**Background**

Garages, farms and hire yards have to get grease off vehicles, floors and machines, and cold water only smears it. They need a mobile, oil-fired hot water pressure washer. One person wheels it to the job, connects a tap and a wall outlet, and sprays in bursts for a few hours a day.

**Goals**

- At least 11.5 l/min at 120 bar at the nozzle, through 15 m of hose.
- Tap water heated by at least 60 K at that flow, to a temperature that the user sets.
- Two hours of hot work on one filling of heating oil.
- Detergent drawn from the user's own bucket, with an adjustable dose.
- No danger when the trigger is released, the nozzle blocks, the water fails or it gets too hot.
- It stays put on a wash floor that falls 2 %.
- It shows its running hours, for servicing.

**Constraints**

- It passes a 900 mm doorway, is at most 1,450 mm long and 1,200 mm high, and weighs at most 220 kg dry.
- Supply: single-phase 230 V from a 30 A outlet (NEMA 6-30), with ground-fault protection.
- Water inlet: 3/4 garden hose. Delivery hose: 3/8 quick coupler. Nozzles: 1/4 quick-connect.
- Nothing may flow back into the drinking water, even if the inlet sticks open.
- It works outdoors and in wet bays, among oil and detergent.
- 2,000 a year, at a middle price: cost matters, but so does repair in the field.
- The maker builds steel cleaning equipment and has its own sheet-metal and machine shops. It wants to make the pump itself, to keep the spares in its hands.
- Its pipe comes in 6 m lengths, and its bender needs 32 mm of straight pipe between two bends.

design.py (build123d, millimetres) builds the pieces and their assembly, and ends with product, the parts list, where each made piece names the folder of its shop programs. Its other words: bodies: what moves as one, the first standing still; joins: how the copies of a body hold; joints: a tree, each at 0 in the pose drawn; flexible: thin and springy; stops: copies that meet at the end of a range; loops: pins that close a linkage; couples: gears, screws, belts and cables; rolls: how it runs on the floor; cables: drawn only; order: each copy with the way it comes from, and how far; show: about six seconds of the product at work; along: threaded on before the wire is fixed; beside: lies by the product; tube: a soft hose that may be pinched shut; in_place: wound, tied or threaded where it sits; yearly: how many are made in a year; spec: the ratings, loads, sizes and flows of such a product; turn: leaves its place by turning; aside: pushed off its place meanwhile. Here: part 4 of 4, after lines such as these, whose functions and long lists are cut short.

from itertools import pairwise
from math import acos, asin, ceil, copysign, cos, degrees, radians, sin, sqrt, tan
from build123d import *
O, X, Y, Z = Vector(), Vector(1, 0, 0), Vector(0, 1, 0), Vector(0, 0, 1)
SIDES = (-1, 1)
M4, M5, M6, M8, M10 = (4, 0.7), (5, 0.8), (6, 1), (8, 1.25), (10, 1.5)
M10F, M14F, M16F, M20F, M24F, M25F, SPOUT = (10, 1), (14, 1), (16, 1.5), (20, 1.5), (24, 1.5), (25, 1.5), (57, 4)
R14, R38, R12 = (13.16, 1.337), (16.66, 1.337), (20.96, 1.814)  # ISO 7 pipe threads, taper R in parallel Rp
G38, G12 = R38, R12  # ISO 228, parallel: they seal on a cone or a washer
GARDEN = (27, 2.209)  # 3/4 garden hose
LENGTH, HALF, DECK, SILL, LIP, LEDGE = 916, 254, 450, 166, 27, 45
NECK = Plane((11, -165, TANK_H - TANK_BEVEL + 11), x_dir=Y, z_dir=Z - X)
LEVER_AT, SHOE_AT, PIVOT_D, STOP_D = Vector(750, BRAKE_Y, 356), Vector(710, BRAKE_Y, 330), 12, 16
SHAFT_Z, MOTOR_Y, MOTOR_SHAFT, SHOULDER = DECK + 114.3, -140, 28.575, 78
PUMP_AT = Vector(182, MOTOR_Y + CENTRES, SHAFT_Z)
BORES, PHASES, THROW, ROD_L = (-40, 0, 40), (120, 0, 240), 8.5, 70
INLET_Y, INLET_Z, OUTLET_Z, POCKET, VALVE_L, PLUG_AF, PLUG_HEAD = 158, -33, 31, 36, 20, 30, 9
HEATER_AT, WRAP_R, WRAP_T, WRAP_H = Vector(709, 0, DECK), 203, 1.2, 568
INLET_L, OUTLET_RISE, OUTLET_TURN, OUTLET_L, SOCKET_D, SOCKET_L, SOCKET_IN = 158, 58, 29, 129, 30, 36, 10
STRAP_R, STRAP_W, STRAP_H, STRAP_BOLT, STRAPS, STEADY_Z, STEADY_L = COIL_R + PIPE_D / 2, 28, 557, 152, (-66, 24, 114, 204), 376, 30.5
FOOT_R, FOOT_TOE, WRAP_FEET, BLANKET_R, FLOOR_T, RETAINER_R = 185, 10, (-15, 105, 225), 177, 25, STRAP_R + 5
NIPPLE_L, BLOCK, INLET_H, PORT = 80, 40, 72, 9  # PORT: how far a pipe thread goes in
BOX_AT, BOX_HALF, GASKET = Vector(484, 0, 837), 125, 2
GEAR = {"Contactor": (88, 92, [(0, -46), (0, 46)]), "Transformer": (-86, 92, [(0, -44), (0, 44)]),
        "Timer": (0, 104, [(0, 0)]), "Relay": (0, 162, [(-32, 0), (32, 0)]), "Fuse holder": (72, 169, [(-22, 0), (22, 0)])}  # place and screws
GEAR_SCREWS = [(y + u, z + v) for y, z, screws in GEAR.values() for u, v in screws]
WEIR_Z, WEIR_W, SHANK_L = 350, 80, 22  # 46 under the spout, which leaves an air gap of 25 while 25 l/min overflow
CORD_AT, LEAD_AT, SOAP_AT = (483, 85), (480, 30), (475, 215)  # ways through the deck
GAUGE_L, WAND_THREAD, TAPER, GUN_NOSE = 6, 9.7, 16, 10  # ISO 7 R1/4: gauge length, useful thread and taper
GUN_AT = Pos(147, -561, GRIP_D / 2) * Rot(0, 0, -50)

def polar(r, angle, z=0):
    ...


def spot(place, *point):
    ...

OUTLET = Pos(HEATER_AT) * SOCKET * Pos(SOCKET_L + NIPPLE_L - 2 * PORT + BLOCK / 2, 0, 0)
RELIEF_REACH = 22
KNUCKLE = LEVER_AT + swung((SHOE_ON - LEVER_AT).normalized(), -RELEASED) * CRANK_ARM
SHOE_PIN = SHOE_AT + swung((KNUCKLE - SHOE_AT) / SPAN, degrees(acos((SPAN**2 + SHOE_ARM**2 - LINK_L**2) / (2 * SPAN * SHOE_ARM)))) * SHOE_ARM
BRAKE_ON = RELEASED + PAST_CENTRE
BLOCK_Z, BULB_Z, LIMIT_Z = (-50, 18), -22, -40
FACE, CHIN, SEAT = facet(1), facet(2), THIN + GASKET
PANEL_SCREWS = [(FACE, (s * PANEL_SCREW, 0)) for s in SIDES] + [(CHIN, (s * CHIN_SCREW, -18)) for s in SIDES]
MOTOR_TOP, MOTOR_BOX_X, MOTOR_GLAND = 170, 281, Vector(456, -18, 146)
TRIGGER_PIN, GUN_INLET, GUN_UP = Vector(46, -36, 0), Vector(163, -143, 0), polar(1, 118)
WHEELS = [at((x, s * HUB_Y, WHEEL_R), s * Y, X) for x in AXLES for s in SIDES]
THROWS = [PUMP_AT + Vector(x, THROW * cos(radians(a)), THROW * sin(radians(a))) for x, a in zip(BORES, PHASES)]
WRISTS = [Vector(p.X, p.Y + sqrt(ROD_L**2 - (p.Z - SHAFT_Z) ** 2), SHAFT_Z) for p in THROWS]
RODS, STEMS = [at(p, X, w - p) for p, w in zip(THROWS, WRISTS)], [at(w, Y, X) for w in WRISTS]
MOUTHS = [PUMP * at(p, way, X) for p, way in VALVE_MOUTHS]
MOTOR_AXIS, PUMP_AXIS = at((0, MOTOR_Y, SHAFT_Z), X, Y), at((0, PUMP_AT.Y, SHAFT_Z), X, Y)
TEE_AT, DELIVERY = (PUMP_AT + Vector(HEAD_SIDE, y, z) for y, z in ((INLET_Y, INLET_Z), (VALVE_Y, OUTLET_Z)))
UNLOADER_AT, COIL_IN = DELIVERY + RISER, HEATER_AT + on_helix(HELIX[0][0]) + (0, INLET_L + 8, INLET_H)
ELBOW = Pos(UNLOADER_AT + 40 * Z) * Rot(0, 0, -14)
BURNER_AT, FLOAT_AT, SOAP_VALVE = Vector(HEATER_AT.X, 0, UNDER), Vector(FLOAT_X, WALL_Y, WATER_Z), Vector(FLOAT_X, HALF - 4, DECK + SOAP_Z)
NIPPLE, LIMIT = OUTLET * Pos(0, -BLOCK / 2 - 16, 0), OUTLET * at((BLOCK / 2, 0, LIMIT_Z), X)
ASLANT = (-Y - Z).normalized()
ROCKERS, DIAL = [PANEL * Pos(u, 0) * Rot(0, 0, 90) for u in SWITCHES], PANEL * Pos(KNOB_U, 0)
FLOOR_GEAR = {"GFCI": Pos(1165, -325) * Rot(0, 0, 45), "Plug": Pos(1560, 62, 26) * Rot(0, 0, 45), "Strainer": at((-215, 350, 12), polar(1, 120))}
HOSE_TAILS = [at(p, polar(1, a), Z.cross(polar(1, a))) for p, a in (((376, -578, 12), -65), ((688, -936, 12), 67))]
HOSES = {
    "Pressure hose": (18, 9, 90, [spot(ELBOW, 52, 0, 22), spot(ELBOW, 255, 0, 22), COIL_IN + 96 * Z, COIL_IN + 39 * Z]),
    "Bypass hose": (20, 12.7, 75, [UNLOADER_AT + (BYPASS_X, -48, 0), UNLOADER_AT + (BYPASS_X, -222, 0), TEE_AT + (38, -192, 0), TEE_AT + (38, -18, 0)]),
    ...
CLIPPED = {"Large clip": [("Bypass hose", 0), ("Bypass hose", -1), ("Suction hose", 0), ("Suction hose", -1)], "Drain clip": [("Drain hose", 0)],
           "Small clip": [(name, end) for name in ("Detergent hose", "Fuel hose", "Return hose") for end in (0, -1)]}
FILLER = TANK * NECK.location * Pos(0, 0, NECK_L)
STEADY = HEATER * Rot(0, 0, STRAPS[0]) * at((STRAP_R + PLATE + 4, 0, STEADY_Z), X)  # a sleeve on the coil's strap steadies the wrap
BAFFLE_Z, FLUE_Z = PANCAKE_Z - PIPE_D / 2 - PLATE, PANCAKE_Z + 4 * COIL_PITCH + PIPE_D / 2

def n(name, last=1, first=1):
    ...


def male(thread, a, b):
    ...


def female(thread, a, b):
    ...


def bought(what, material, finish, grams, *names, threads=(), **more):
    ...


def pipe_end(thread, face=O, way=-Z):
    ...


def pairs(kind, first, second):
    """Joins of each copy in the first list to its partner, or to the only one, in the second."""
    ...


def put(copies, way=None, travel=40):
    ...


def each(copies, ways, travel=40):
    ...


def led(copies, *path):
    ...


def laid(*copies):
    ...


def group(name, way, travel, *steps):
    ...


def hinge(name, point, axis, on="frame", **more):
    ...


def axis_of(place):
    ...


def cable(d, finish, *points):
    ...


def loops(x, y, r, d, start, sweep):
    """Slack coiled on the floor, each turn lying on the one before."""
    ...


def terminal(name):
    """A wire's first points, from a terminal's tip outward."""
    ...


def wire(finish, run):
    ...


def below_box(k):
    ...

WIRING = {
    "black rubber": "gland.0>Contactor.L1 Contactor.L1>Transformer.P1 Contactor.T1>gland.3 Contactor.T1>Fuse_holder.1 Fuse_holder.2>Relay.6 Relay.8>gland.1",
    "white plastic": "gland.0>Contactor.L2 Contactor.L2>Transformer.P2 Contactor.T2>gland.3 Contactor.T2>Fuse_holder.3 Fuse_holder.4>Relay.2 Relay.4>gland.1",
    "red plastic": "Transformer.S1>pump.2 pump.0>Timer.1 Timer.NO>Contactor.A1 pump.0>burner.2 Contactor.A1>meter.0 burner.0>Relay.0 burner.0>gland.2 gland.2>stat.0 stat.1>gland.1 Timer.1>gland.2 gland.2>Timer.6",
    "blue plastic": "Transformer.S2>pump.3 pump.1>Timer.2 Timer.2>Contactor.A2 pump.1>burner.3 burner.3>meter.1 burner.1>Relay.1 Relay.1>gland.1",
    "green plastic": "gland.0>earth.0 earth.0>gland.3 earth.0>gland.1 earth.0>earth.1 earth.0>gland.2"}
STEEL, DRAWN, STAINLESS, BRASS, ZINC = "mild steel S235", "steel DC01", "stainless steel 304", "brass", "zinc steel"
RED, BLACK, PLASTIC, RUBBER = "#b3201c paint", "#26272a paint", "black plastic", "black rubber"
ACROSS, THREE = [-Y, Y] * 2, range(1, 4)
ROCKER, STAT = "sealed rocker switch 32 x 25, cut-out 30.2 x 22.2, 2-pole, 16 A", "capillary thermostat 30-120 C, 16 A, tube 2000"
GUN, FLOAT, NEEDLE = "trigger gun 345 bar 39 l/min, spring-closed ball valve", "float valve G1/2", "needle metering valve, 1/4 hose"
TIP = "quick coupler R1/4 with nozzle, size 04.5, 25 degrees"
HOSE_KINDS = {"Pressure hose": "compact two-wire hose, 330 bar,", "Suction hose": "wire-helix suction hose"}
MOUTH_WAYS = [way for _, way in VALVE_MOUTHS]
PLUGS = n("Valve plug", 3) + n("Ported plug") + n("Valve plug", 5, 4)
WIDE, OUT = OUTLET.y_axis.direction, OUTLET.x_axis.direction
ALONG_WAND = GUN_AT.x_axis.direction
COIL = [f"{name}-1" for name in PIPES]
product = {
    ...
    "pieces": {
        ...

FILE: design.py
        **bought("foot valve, 1/2 hose", BRASS, BRASS, 120, "Foot valve"),
        **bought(FLOAT, BRASS, BRASS, 160, "Float valve", threads=[male(G12, O, SHANK_L * Y)]), **bought(FLOAT, "PP", "white plastic", 40, "Float"),
        **bought("back nut G1/2", BRASS, BRASS, 22, "Back nut", threads=[female(G12, O, 6 * Z)]), **bought("flat washer 11 x 18.5 x 2", "rubber EPDM", RUBBER, 0.4, "Inlet washer"),
        **bought("strainer swivel G1/2 x 3/4 garden hose", BRASS, BRASS, 130, "Water inlet", threads=[female(G12, O, 12.6 * Z), female(GARDEN, 24 * Z, 36 * Z)]),
        **bought(NEEDLE, BRASS, BRASS, 90, "Metering valve", threads=[male(M14F, O, 9 * Y)]), **bought(NEEDLE, BRASS, BRASS, 8, "Metering needle"),
        **bought("panel nut M14 x 1", BRASS, BRASS, 6, "Metering nut", threads=[female(M14F, O, 5 * Z)]), **bought("push-on knob 29", "ABS", PLASTIC, 8, "Metering knob"),
        **bought("ceramic fibre disc 400 x 25, die cut", "ceramic fibre", "white felt", 700, "Floor insulation"),
        **bought("ceramic fibre disc 200 x 25", "ceramic fibre", "white felt", 230, "Flame plug"), **bought("cup-head weld pin 5 x 25", "nickel alloy 601", "stainless steel", 13, "Plug pin"),
        **bought("ceramic fibre blanket 535 x 1200 x 25", "ceramic fibre", "white felt", 2000, "Blanket"),
        **bought("ceramic fibre ring 404 x 207 x 20", "ceramic fibre", "white felt", 250, "Top insulation"),

        **bought("oil burner 8.5 l/h, 230 V 200 W, with fuel pump, filter, solenoid and igniter", "aluminium", "dark grey paint", 13000, "Burner"),
        **bought("socket-weld elbow, 1/2 pipe x G3/8 with cone seat, 400 bar", "steel", BLACK, 260, "Inlet elbow", threads=[male(G38, INLET_H * Z, (INLET_H - 10) * Z)]),
        **bought("socket-weld adaptor, 1/2 pipe x Rp1/2, 400 bar", "steel", BLACK, 120, "Outlet socket", threads=[female(R12, SOCKET_L * X, (SOCKET_L - 14) * X)]),
        **bought("pipe nipple R1/2 x 80, schedule 160", STAINLESS, "stainless steel", 150, "Outlet pipe", threads=[pipe_end(R12, O, Z), pipe_end(R12, NIPPLE_L * Z)]),
        **bought("relief valve R3/8, 170 bar", BRASS, BRASS, 380, "Relief valve", threads=[pipe_end(R38, -RELIEF_REACH * Y, -Y)]),

        **bought("45 degree elbow R3/8 with 3/8 quick coupler, 280 bar", STAINLESS, "stainless steel", 300, "Outlet coupler",
                 threads=[pipe_end(R38, 16 * Y, Y), female(R38, 84 * ASLANT, 73 * ASLANT)]),
        **bought("screw-in bimetal cut-out M4, opens at 135 C, reset by hand, 10 A", "phenolic plastic", PLASTIC, 9, "Limit switch", threads=[male(M4, O, -5 * Z)]),
        **bought("cord gland M25 x 1.5 with a five-hole insert", "PA6", PLASTIC, 20, "Signal gland", threads=[male(M25F, O, -10 * Z)]),
        **bought("clip-type fuse holder, 2-pole, 250 V 10 A", "PA6 V0", PLASTIC, 22, "Fuse holder"), **bought("sand-filled ceramic cartridge fuse 5 x 20, 250 V 4 A slow, breaks 1500 A", "ceramic", "white plastic", 1.2, "Fuse"),
        **bought("thermostat bulb 6 x 42", "copper", "copper", 8, "Thermostat bulb"),

        **bought("cord gland M25 x 1.5", "PA6", PLASTIC, 19, "Cord gland", threads=[male(M25F, O, -10 * Z)]), **bought("gland locknut M25 x 1.5", "PA6", PLASTIC, 3, "Cord gland nut", threads=[female(M25F, O, 5 * Z)]),
        **bought("cord gland M20 x 1.5", "PA6", PLASTIC, 12, "Lead gland", threads=[male(M20F, O, -10 * Z)]), **bought("gland locknut M20 x 1.5", "PA6", PLASTIC, 2, "Lead gland nut", threads=[female(M20F, O, 5 * Z)]),
        **bought("contactor 32 A, 24 V coil", "PA6 V0", "grey plastic", 380, "Contactor"), **bought("transformer 230 V to 24 V, 50 VA, fused", "steel", PLASTIC, 900, "Transformer"),
        **bought("lockout timer 24 V, 5-60 min", "PA6 V0", PLASTIC, 70, "Timer"), **bought("relay 24 V, 2-pole, 25 A", "PA6 V0", PLASTIC, 85, "Relay"),
        **bought("self-adhesive foam gasket, 3 mm", "foam", RUBBER, 10, "Panel gasket", flexible=True),
        **bought(ROCKER, "pa66", PLASTIC, 12, "Switch"), **bought(ROCKER, "pa66", "light grey plastic", 4, "Rocker"), **bought("hour meter 24 V", "ABS V0", "grey plastic", 35, "Hour meter"),
        **bought(STAT, "phenolic plastic", "white plastic", 65, "Thermostat", threads=[female(M4, s * 14 * X, (s * 14, 0, -7)) for s in SIDES]), **bought(STAT, "steel", ZINC, 6, "Thermostat spindle"),
        **bought("thermostat bezel 56", "ABS", "grey plastic", 6, "Bezel"), **bought("thermostat knob 42", "ABS", "light grey plastic", 14, "Dial"),
        **{name: {"bought": f"{HOSE_KINDS.get(name, 'braided hose')} {bore} x {d}", "material": "rubber NBR", "finish": RUBBER, "flexible": True, "tube": d}
           for name, (d, bore, _, _) in HOSES.items()},
        **{name: {"bought": f"stepless ear clip {HOSES[ends[0][0]][0]}", "material": STAINLESS, "finish": "stainless steel", "flexible": True} for name, ends in CLIPPED.items()},
        **bought(GUN, "PA6-GF30", PLASTIC, 520, "Gun", threads=[female(R14, -GUN_NOSE * X, 2 * X), female(R38, GUN_INLET - 14 * GUN_UP, GUN_INLET - 3 * GUN_UP)]), **bought(GUN, "PA6-GF30", "red plastic", 30, "Trigger"),
        **bought("clamp-on side handle for a 1/4 wand", "PA6-GF30", PLASTIC, 110, "Side handle"),
        **bought(TIP, BRASS, BRASS, 85, "Coupler", threads=[female(R14, O, 12 * Z)]), **bought(TIP, STAINLESS, "green plastic", 25, "Nozzle"),
        **bought("detergent strainer with spring-loaded check valve, 1/4 hose", "PP", PLASTIC, 14, "Strainer"),  # the tank can't siphon into the detergent
        **bought("in-line GFCI 230 V 30 A", "PC V0", "yellow plastic", 450, "GFCI"), **bought("mains plug NEMA 6-30P", "PVC", PLASTIC, 140, "Plug")},
    "bodies": {
        "frame": ["Chassis-1"],
        **{f"wheel {k}": [f"Rim-{k}", f"Tyre-{k}"] for k in range(1, 5)},
        "motor": ["Motor shaft-1", "Motor key-1", "Motor pulley-1", "Pulley screw-1"],
        "crank": ["Crankshaft-1", "Pump key-1", "Pump pulley-1", "Pulley screw-2", *n("Bearing cone", 2)],
        **{f"rod {k}": [f"Connecting rod-{k}", f"Rod cap-{k}", *n("Rod screw", 2 * k, 2 * k - 1), *n("Rod dowel", 2 * k, 2 * k - 1)] for k in THREE},
        **{f"plunger {k}": [f"Plunger rod-{k}", f"Wrist pin-{k}", f"Plunger-{k}", f"Plunger ring-{k}", f"Plunger ring-{k + 3}", f"Plunger nut-{k}"] for k in THREE},
        **{f"valve {k}": [f"Valve poppet-{k}"] for k in range(1, 7)},
        "brake": ["Brake lever-1"], "link": ["Brake link-1", *n("Brake rivet", 2)], "shoe": ["Brake shoe-1"],
        "pump switch": ["Rocker-1"], "burner switch": ["Rocker-2"], "thermostat": ["Thermostat spindle-1", "Dial-1"],
        "detergent": ["Metering needle-1", "Metering knob-1"], "float": ["Float-1"], "trigger": ["Trigger-1"], "fuel cap": ["Fuel cap-1"]},
    "joins": [
        *pairs("weld", n("Post") + n("Beam", 3) + n("Axle", 2) + n("Tank stop") + n("Tension lug") + n("Deck bolt nut", 8), n("Chassis")),
        *pairs("weld", n("Hose hook", 2) + n("Wand holder"), n("Handle")), ["Tension nut-1", "Pump base-1", "weld"],
        *[[a, b, "weld"] for a, b in pairwise(["Inlet elbow-1", *COIL, "Outlet socket-1"])], *[[a, b, "weld"] for a in n("Coil strap", 4) for b in COIL[:3] + n("Retainer")],
        *pairs("weld", ["Coil strap-1", "Coil strap-3"], COIL[3:]), ["Wrap nut-1", "Coil strap-1", "weld"], ["Baffle-1", "Upper coil-1", "weld"], ["Flue ring-1", "Upper pancake-1", "weld"], *pairs("weld", n("Plug pin", 3), n("Baffle")),
        *pairs("weld", n("Wrap foot", 3) + n("Box bracket"), n("Wrap")), ["Filler spout-1", "Fuel tank-1", "weld"], ["Stack guard-1", "Lid-1", "weld"],
        *pairs("weld", n("Box side", 2), n("Control box")), *pairs("weld", n("Box flange", 2), n("Box side", 2)),  # unbroken seams, against spray
        *pairs("press", n("Stud", 10) + n("Deck nut", 2) + n("Bumper pin", 2) + ["Earth stud-3"], n("Chassis")), *pairs("press", n("Guard nut", 4), n("Belt guard")),
        *pairs("press", n("Heater nut", 7), n("Coil strap", 4) + n("Wrap foot", 3)), *pairs("press", n("Bracket nut", 4), n("Box bracket")),
        *pairs("press", ["Panel nut-2", "Panel nut-1"], n("Box flange", 2)), *pairs("press", n("Panel nut", 4, 3) + n("Earth stud"), n("Control box")), ["Earth stud-2", "Control panel-1", "press"],
        *pairs("snap", n("Grommet", 3) + n("Nozzle grommet", 3), n("Chassis")), *pairs("snap", n("Switch", 2) + n("Hour meter"), n("Control panel")),
        *pairs("press", n("Tank bushing", 2), n("Fuel tank")), *pairs("press", n("Fuel valve") + n("Return barb"), n("Tank bushing", 2)),
        *pairs("press", n("Bearing cone", 2), n("Crankshaft")), *pairs("press", n("Bearing cup", 2) + n("Shaft seal"), ["Open housing-1", "Closed housing-1", "Open housing-1"]),
        *pairs("press", n("Oil seal", 3), n("Crankcase")), *pairs("press", n("Wrist pin", 3), n("Plunger rod", 3)), *pairs("press", n("Rod dowel", 6), n("Connecting rod", 3)),
        ["Dial-1", "Thermostat spindle-1", "press"], ["Metering knob-1", "Metering needle-1", "press"], ["Panel gasket-1", "Control panel-1", "glue"], ["Blanket-1", "Wrap-1", "glue"],
        *pairs("glue", n("Outlet socket") + n("Outlet manifold"), n("Outlet pipe")), *pairs("glue", n("Gun") + n("Coupler"), n("Wand")),  # locking thread sealant
        *pairs("glue", n("Rod screw", 6), n("Connecting rod", 3)), *pairs("glue", n("Plunger nut", 3), n("Plunger rod", 3)), *pairs("glue", n("Foot bolt", 4), n("Crankcase")),  # thread-locker
        *pairs("glue", n("Pulley screw", 2), n("Motor pulley") + n("Pump pulley")), *pairs("glue", n("Collar screw", 4), n("Collar", 4)),  # thread-locker
        ["Fuel tank-1", "Chassis-1", "rests"], ["Lid-1", "Wrap-1", "rests"],
        *pairs("crimp", ["Hose elbow-1", "Hose end-1"], n("Pressure hose")),
        *[[f"{clip}-{k}", f"{name}-1", "clamp"] for clip, ends in CLIPPED.items() for k, (name, _) in enumerate(ends, 1)],
        *[[f"{name}-1", f"{barb}-1", "press"] for name, barbs in (("Bypass hose", ("Bypass barb", "Inlet tee")), ("Suction hose", ("Inlet tee", "Foot valve")), ("Drain hose", ("Relief valve",)),
          ("Detergent hose", ("Metering valve", "Inlet tee")), ("Fuel hose", ("Fuel valve", "Burner")), ("Return hose", ("Return barb", "Burner"))) for barb in barbs],
        ["Wand grip-1", "Wand-1", "overmould"], ["Side handle-1", "Wand-1", "clamp"], *pairs("clamp", n("Fuse", 2), n("Fuse holder"))],
    "joints": [
        *[hinge(f"wheel {k}", w.position, Y) for k, w in enumerate(WHEELS, 1)],
        hinge("motor", MOTOR_AXIS.position, X), hinge("crank", PUMP_AT, X),
        *[hinge(f"rod {k}", p, X, "crank") for k, p in enumerate(THROWS, 1)],
        *[hinge(f"plunger {k}", w, Y) | {"type": "slide", "range": [PUMP_AT.Y + ROD_L + s * THROW - w.Y for s in SIDES]} for k, w in enumerate(WRISTS, 1)],
        *[hinge(f"valve {k}", spot(m, 0, 0, 7 - POCKET), axis_of(m), range=[0, 3], holds_by="load") | {"type": "slide"} for k, m in enumerate(MOUTHS, 1)],  # their own springs shut them
        hinge("brake", LEVER_AT, Y, range=[0, BRAKE_ON], holds_by=["Wave washer-1", "Brake lever-1"]), hinge("link", KNUCKLE, Y, "brake"), hinge("shoe", SHOE_AT, Y),
        *[hinge(name, spot(r, 0, 0, 1.1), r.y_axis.direction, range=[0, 16], holds_by=[f"Rocker-{k}", f"Switch-{k}"]) for k, (name, r) in enumerate(zip(("pump switch", "burner switch"), ROCKERS), 1)],
        hinge("thermostat", DIAL.position, -FACE.z_dir, range=[0, 270], holds_by=["Thermostat spindle-1", "Thermostat-1"]),
        hinge("detergent", SOAP_VALVE, Y, range=[0, 720], holds_by=["Metering needle-1", "Metering valve-1"]),
        hinge("fuel cap", FILLER.position, NECK.z_dir, range=[0, 1440], pitch=SPOUT[1], comes_out=True) | {"type": "screw"},
        hinge("float", FLOAT_AT - 53 * Y, X, range=[0, 20], holds_by="load"),
        hinge("trigger", spot(GUN_AT, *TRIGGER_PIN), Z, range=[0, 12], holds_by="hand")],
    "loops": [*[{"between": [f"rod {k}", f"plunger {k}"], "at": w, "axis": X} for k, w in enumerate(WRISTS, 1)], {"between": ["link", "shoe"], "at": SHOE_PIN, "axis": Y}],
    "couples": [{"follows": "crank", "drive": "motor", "between": ["Pump pulley-1", "Motor pulley-1"], "belt": "Belt-1"}],  # the second belt shares the load
    "stops": [{"joint": "brake", "at": a, "between": ["Brake lever-1", f"Brake stop-{k}"]} for k, a in ((1, 0), (2, BRAKE_ON))],
    "rolls": {"along": X, "wheels": [[f"wheel {k}", f"Tyre-{k}"] for k in range(1, 5)]},
    "beside": ["Gun-1", "Trigger-1", "Wand-1", "Wand grip-1", "Side handle-1", "Coupler-1", "Nozzle-1"],
    "cables": [
        *[wire(finish, run) for finish, runs in WIRING.items() for run in runs.split()],
        cable(15, RUBBER, *below_box(0), (*CORD_AT, 560), (*CORD_AT, DECK + 30), (*CORD_AT, 420), (510, 120, 250), (720, 110, 60), (750, -60, 8),
              *loops(940, -245, 192, 15, 180, 900)[:-1], spot(FLOOR_GEAR["GFCI"], -60, 0, 24), spot(FLOOR_GEAR["GFCI"], 0, 0, 18)),
        cable(15, RUBBER, spot(FLOOR_GEAR["GFCI"], 230, 0, 18), spot(FLOOR_GEAR["Plug"], -70, 0, 0)),
        cable(11, RUBBER, *below_box(1), (*LEAD_AT, 540), (*LEAD_AT, 420), (540, 70, 340), BURNER_AT + (-112, 100, -125)),
        cable(11, RUBBER, *below_box(3), (482, -120, 730), MOTOR_GLAND + (22, MOTOR_Y, SHAFT_Z), MOTOR_GLAND + (0, MOTOR_Y, SHAFT_Z)),
        cable(5, RUBBER, *below_box(2), (452, 0, 500), (400, 5, 460), (300, 110, 459), (296, 180, 459), (292, 240, 460), (275, 285, 480), (230, 300, 560), UNLOADER_AT + (-76, 30, -40), UNLOADER_AT + (-76, 14, -30)),
        cable(5, RUBBER, *below_box(2), (450, -8, 500), (400, -4, 460), (280, -8, 458), (130, -8, 460), (104, 70, 470), (100, 145, 500), (100, 165, 590), (120, 165, 660), spot(MOUTHS[3], 0, -80, PLUG_HEAD + 48), spot(MOUTHS[3], 0, -64, PLUG_HEAD + 50)),
        cable(5, RUBBER, *below_box(2)[:2], (470, 120, 780), (500, 190, 850), spot(LIMIT, 0, 0, 45) - 30 * Z, spot(LIMIT, 0, 0, 22)),
        cable(3.6, "green plastic", *below_box(2), (462, -15, 540), terminal("earth.2")[0]),
        cable(1.5, "copper", spot(DIAL, 0, -18, -14), BOX_AT + (-60, -30, 50), *below_box(2)[:2], (470, 110, 790), spot(OUTLET, 0, 0, -110), spot(OUTLET, 0, 0, BLOCK_Z[0] - 8)),
        cable(11, "clear", SOAP_VALVE + (30, -38, 0), SOAP_VALVE + (70, -36, 4), (*SOAP_AT, 440), (470, 170, 200), (380, 150, 8), (60, 160, 6),
              *loops(-99, 256, 112, 11, -60, -760), (-185, 298, 12), FLOOR_GEAR["Strainer"].position),
        cable(18, RUBBER, spot(HOSE_TAILS[0], 0, 0, 67), *loops(606, -652, 190, 18, 215, 1180), (790, -720, 30), spot(HOSE_TAILS[1], 0, 0, 130), spot(HOSE_TAILS[1], 0, 0, 67))],
    "order": [
        put(n("Chassis")), put(n("Stud", 10), Z, 20), put(n("Deck nut", 2) + ["Earth stud-3"], -Z, 20), *each(n("Bumper pin", 2), ACROSS, 15),
        put(n("Post") + n("Tension lug"), Z), led(n("Deck bolt nut", 8), -40 * Z, -400 * X), led(n("Beam", 3), -40 * Z, -600 * X), put(n("Axle", 2), -Y, 640), led(n("Tank stop"), 10 * Z, -360 * X),
        put(n("Grommet", 3) + n("Nozzle grommet", 3), Z, 20), put(["Earth nut-3"], Z, 20),        put(n("Seat washer", 4), Y), put(n("Pivot washer", 2), Y),
        *group("brake", Y, 40, put(["Brake lever-1"]), put(["Brake link-1"], Y), put(["Brake rivet-1"], Y), put(["Brake shoe-1"], -Y), put(["Brake rivet-2"], Y)),
        put(n("Wave washer", 2), Y), put(n("Pivot screw", 2) + n("Brake stop", 2), Y), put(n("Brake nut", 4), -Y, 20),
        put(n("Floor insulation"), Z),
        *group("coil", Z, 80, put(COIL[:1]), put(n("Inlet elbow"), Y), *each(COIL[1:], [Z] * 4, 60),
               led(n("Flue ring"), polar(80, STRAPS[2]), 80 * Z) | {"turn": {"at": HEATER_AT + polar(BLANKET_R, STRAPS[2], FLUE_Z), "axis": polar(1, STRAPS[2] + 90), "angle": 15}},  # hooked over the coil's tail
               put(n("Outlet socket"), OUT),
               *[step for k, a in enumerate(STRAPS, 1) for step in group(f"strap {k}", polar(1, a), 80, put([f"Coil strap-{k}"]), put([f"Heater nut-{k}"], Z, 10))], put(n("Wrap nut"), axis_of(STEADY)),
               *group("baffle", -Z, 380, put(n("Baffle")), put(n("Flame plug"), -Z), put(n("Plug pin", 3), -Z, 60)), put(n("Retainer"), Z)),
        *group("wrap", Z, 600, put(n("Wrap")), *[step for k in THREE for step in group(f"foot {k}", -Z, 40, put([f"Wrap foot-{k}"]), put([f"Heater nut-{k + 4}"], Z, 20))],
               *group("bracket", -X, 40, put(n("Box bracket")), put(n("Bracket nut", 4), X, 8)), put(n("Blanket"), Z, 560)),
        led(n("Heater bolt", 7), -45 * Z, 400 * X), put(n("Wrap sleeve"), axis_of(STEADY), 50), put(n("Wrap screw"), axis_of(STEADY), 50), put(n("Top insulation"), Z, 60), *group("lid", Z, 80, put(n("Lid")), put(n("Stack guard"), Z)),
        led(n("Burner"), -55 * Z, 380 * X),
        put(n("Outlet pipe"), OUT, 70),
        *group("outlet", OUT, 40, put(n("Outlet manifold")), put(n("Relief valve"), WIDE, 15), put(n("Outlet coupler"), -WIDE, 15)),
        put(n("Thermostat bulb"), -Z), put(n("Bulb screw") + n("Limit switch"), OUT, 25),
        led(n("Float valve") + n("Float"), -70 * Y, -300 * Z), put(n("Back nut"), Y, 30), *group("inlet", Y, 20, put(n("Water inlet")), put(n("Inlet washer"), -Y, 20)), led(n("Burner nut", 4), -20 * Z, 400 * X),
        put(n("Motor") + n("Motor shaft"), Z, 200), led(n("Deck bolt", 4)[::2], 22 * Z, -60 * Y), led(n("Deck bolt", 4)[1::2], 22 * Z, 60 * Y, 300 * Z),
        *group("pump", Z, 120,
               put(n("Crankcase")),
               *[step for k in THREE for step in group(f"rod {k}", -Y, 240, put([f"Plunger rod-{k}"]), put([f"Connecting rod-{k}"], -Y), put([f"Wrist pin-{k}"], X, 25),
                                                           put(n("Rod dowel", 2 * k, 2 * k - 1), -RODS[k - 1].x_axis.direction, 10))],
               put(n("Crankshaft"), -X, 180) | {"aside": {copy: (30 + PUMP_AT.Y - p.Y) * Y for k, p in enumerate(THROWS, 1)
                                                          for copy in (f"Connecting rod-{k}", f"Plunger rod-{k}", f"Wrist pin-{k}", *n("Rod dowel", 2 * k, 2 * k - 1))}},
               *each(n("Rod cap", 3), [-r.x_axis.direction for r in RODS], 70), *each(n("Rod screw", 6), [-r.x_axis.direction for r in RODS for _ in SIDES], 70),
               put(["Bearing cup-1", "Bearing cone-1"], -X, 110), put(["Bearing cup-2", "Bearing cone-2"], X),
               *group("open end", -X, 110, put(n("Open housing")), put(n("Shaft seal"), X), put(["Shim-1"], X), put(["Housing O-ring-1"], X)),
               *group("closed end", X, 40, put(n("Closed housing")), put(["Shim-2"], -X), put(["Housing O-ring-2"], -X)),
               put(n("Housing screw", 4), -X), put(n("Housing screw", 8, 5), X),
               put(n("Oil seal", 3), Y, 100), put(n("Plunger ring", 3), Y, 90), put(n("Plunger", 3), Y, 90), put(n("Plunger ring", 6, 4), Y), put(n("Plunger nut", 3), Y),
               *[step for k in THREE for step in group(f"gland {k}", Y, 60, put([f"Pressure ring-{k}"]), put([f"Low-pressure seal-{k}", f"Gland O-ring-{k}"], Y, 15))],
               *group("manifold", Y, 70, put(n("Manifold")), put(n("Water seal", 3), -Y), put(n("Backing ring", 3), -Y), *each(n("Seat O-ring", 6), MOUTH_WAYS, 50),
                      *[put([f"Valve cage-{k}", f"Valve poppet-{k}"], way, 50) for k, way in enumerate(MOUTH_WAYS, 1)], *each(n("Plug O-ring", 6), MOUTH_WAYS), *each(PLUGS, MOUTH_WAYS)),
               put(n("Manifold bolt", 8), Y, 90), put(n("Cover gasket"), -Y), put(n("Crankcase cover"), -Y), put(n("Back screw", 4) + n("Sight glass") + n("Drain ring"), -Y), put(n("Drain plug"), -Y),
               put(n("Filler plug") + n("Pressure switch"), Z), put(n("Riser") + n("Inlet tee"), X), put(n("Unloader"), Z), put(n("Bypass barb"), -Y), put(n("Thermal protector"), Y),
               *group("base", -Z, 40, put(n("Pump base")), put(n("Tension nut"), -Y)), put(n("Foot bolt", 4), -Z)),
        led(n("Deck bolt", 6, 5), 22 * Z, -200 * X), led(n("Deck bolt", 8, 7), 22 * Z, 40 * X, 300 * Z), put(n("Tension bolt"), Y, 70),
        *group("guard", -X, 100, put(n("Belt guard")), *each(n("Guard nut", 4), [Y, -Y, X, X], 15)),
        put(n("Guard bolt", 2), Z, 20), put(n("Guard bolt nut", 2), -Z, 15), put(n("Pump cover plate"), -X, 100), put(n("Cover screw", 4, 3), -X, 20),
        put(n("Motor key") + n("Pump key"), Z, 20), put(n("Motor pulley") + n("Pump pulley"), -X, 90), put(n("Pulley screw", 2), Y, 20),
        *[{"put": [belt], "in_place": "wound"} for belt in n("Belt", 2)],  # slipped on with the pump slid toward the motor
        *group("cover", -X, 110, put(n("Belt cover")), put(n("Name plate"), -X), put(n("Plate rivet", 4), -X)), *each(n("Cover screw", 2), ACROSS, 20),
        *group("detergent valve", Z, 15, put(n("Detergent bracket")), put(n("Metering valve") + n("Metering needle"), -Y), put(n("Metering nut"), Y), put(n("Metering knob"), Y)),
        put(n("Thumb screw", 2), Z, 15),
        *group("pressure hose", Z, 20, put(n("Pressure hose")), put(n("Hose elbow"), -ELBOW.x_axis.direction), put(n("Hose end"), -Z)),  # crimped on the bench
        *laid(*[f"{name}-1" for name in list(HOSES)[1:5]]), put(n("Foot valve"), -Z, 220), *laid(*n("Large clip", 4), *n("Drain clip"), *n("Small clip", 2)),
        led(n("Float tank"), -62 * Z, (16, -36, 0), -290 * Z), led(n("Tank nut", 4), -225 * Z, -500 * X),
        *group("tank", -X, 380, put(n("Fuel tank")), put(n("Filler spout"), NECK.z_dir), put(n("Fuel cap"), NECK.z_dir), put(n("Tank bushing", 2), X), put(n("Fuel valve") + n("Return barb"), X)),

        led(n("Bumper"), -14 * Z, -80 * X), put(n("Bumper nut", 2), -Z, 15), *laid("Fuel hose-1", "Return hose-1", *n("Small clip", 6, 3)),

        *group("box", -X, 40, put(n("Control box")), put(n("Panel nut", 4, 3), -CHIN.z_dir, 10), put(n("Earth stud"), X), *each(n("Box side", 2), ACROSS),
               *[step for k in (1, 2) for step in group(f"flange {k}", FACE.z_dir, 20, put([f"Box flange-{k}"]), put([f"Panel nut-{3 - k}"], -FACE.z_dir, 10))], put(n("Earth nut"), -X, 20),
               put(n("Cord gland") + n("Signal gland") + n("Lead gland", 2), -Z), led(n("Cord gland nut", 2) + n("Lead gland nut", 2), 45 * Z, -150 * X), put([f"{name}-1" for name in GEAR], -X, 20), put(n("Unit screw", len(GEAR_SCREWS)) + n("Fuse", 2), -X, 130)),
        put(n("Box screw", 4), -X, 20), put(["Cord gland-2"], Z, 20), put(["Cord gland nut-3"], -Z, 15),
        *group("panel", -X, 140, put(n("Control panel")), put(["Earth stud-2"], CHIN.z_dir), put(["Earth nut-2"], -CHIN.z_dir, 20), put(n("Panel gasket"), X, 130),
               *each(n("Panel spacer", 4), [-plane.z_dir for plane, _ in PANEL_SCREWS], 10), *[put([f"Switch-{k}", f"Rocker-{k}"], FACE.z_dir) for k in (1, 2)], put(n("Hour meter"), FACE.z_dir),
               put(n("Thermostat") + n("Thermostat spindle"), -FACE.z_dir), put(n("Bezel"), FACE.z_dir), put(n("Bezel screw", 2), FACE.z_dir), put(n("Dial"), FACE.z_dir)),
        *each(n("Box screw", 8, 5), [plane.z_dir for plane, _ in PANEL_SCREWS], 20),
        *group("handle", Z, 290, put(n("Handle")), *each(n("Hose hook", 2), ACROSS), put(n("Wand holder"), Y)),
        put(n("Handle bolt", 2), -Y, 60), put(n("Handle bolt", 4, 3), Y, 60), put(n("Handle nut", 2), Y, 20), put(n("Handle nut", 4, 3), -Y, 20),
        *each(n("Spacer", 8), [way for way in ACROSS for _ in SIDES], 130), *[put([f"Rim-{k}", f"Tyre-{k}"], way, 130) for k, way in enumerate(ACROSS, 1)],
        *each(n("Collar", 4), ACROSS), *[led([f"Collar screw-{k}"], 10 * X, 60 * way) for k, way in enumerate(ACROSS, 1)],
        *group("gun", Z, 60, put(n("Wand")), put(n("Wand grip"), ALONG_WAND, 340),  # moulded in place
               put(n("Side handle"), -ALONG_WAND, 480), put(n("Gun") + n("Trigger"), ALONG_WAND), put(n("Coupler") + n("Nozzle"), -ALONG_WAND)),
        put(n("Hose tail", 2) + [f"{name}-1" for name in FLOOR_GEAR], Z)],
    "show": [{"move": {"roll": 200}, "seconds": 1}, {"move": {"brake": BRAKE_ON}, "seconds": 0.8}, {"move": {"trigger": 12, "pump switch": 16, "float": 15}, "seconds": 0.6},
             {"move": {"motor": 900}, "seconds": 1.5, "steady": True}, {"move": {"burner switch": 16, "thermostat": 180, "detergent": 360, "motor": 2160}, "seconds": 2.1, "steady": True}],
    "spec": {"volts": 230, "watts": 4860, "hot": {"Flame plug-1": 1100, "Baffle-1": 300, "Upper pancake-1": 130, "Burner-1": 60}, "mates": [["Water inlet-1", "3/4 garden hose"], ["Wand-1", "R1/4"]],
             "loads": [{"in": name, "bar": 138} for name in ("Manifold-1", "Lower coil-1", "Outlet manifold-1", "Wand-1")] + [{"joint": "crank", "newton_metres": 23}],
             "flows": [{"of": "water", "bar": 138, "in": TEE_AT + 10 * X, "out": DELIVERY + 30 * Z + 16 * X, "bore": 6,
                        "open": {f"valve {k}": 3 for k in range(1, 7)}, "shut": {f"valve {k}": 0 for k in range(1, 7)}},
                       {"of": "water", "bar": 138, "in": COIL_IN - 20 * Z, "out": spot(NIPPLE, *(66 * ASLANT)), "bore": 6}]}}
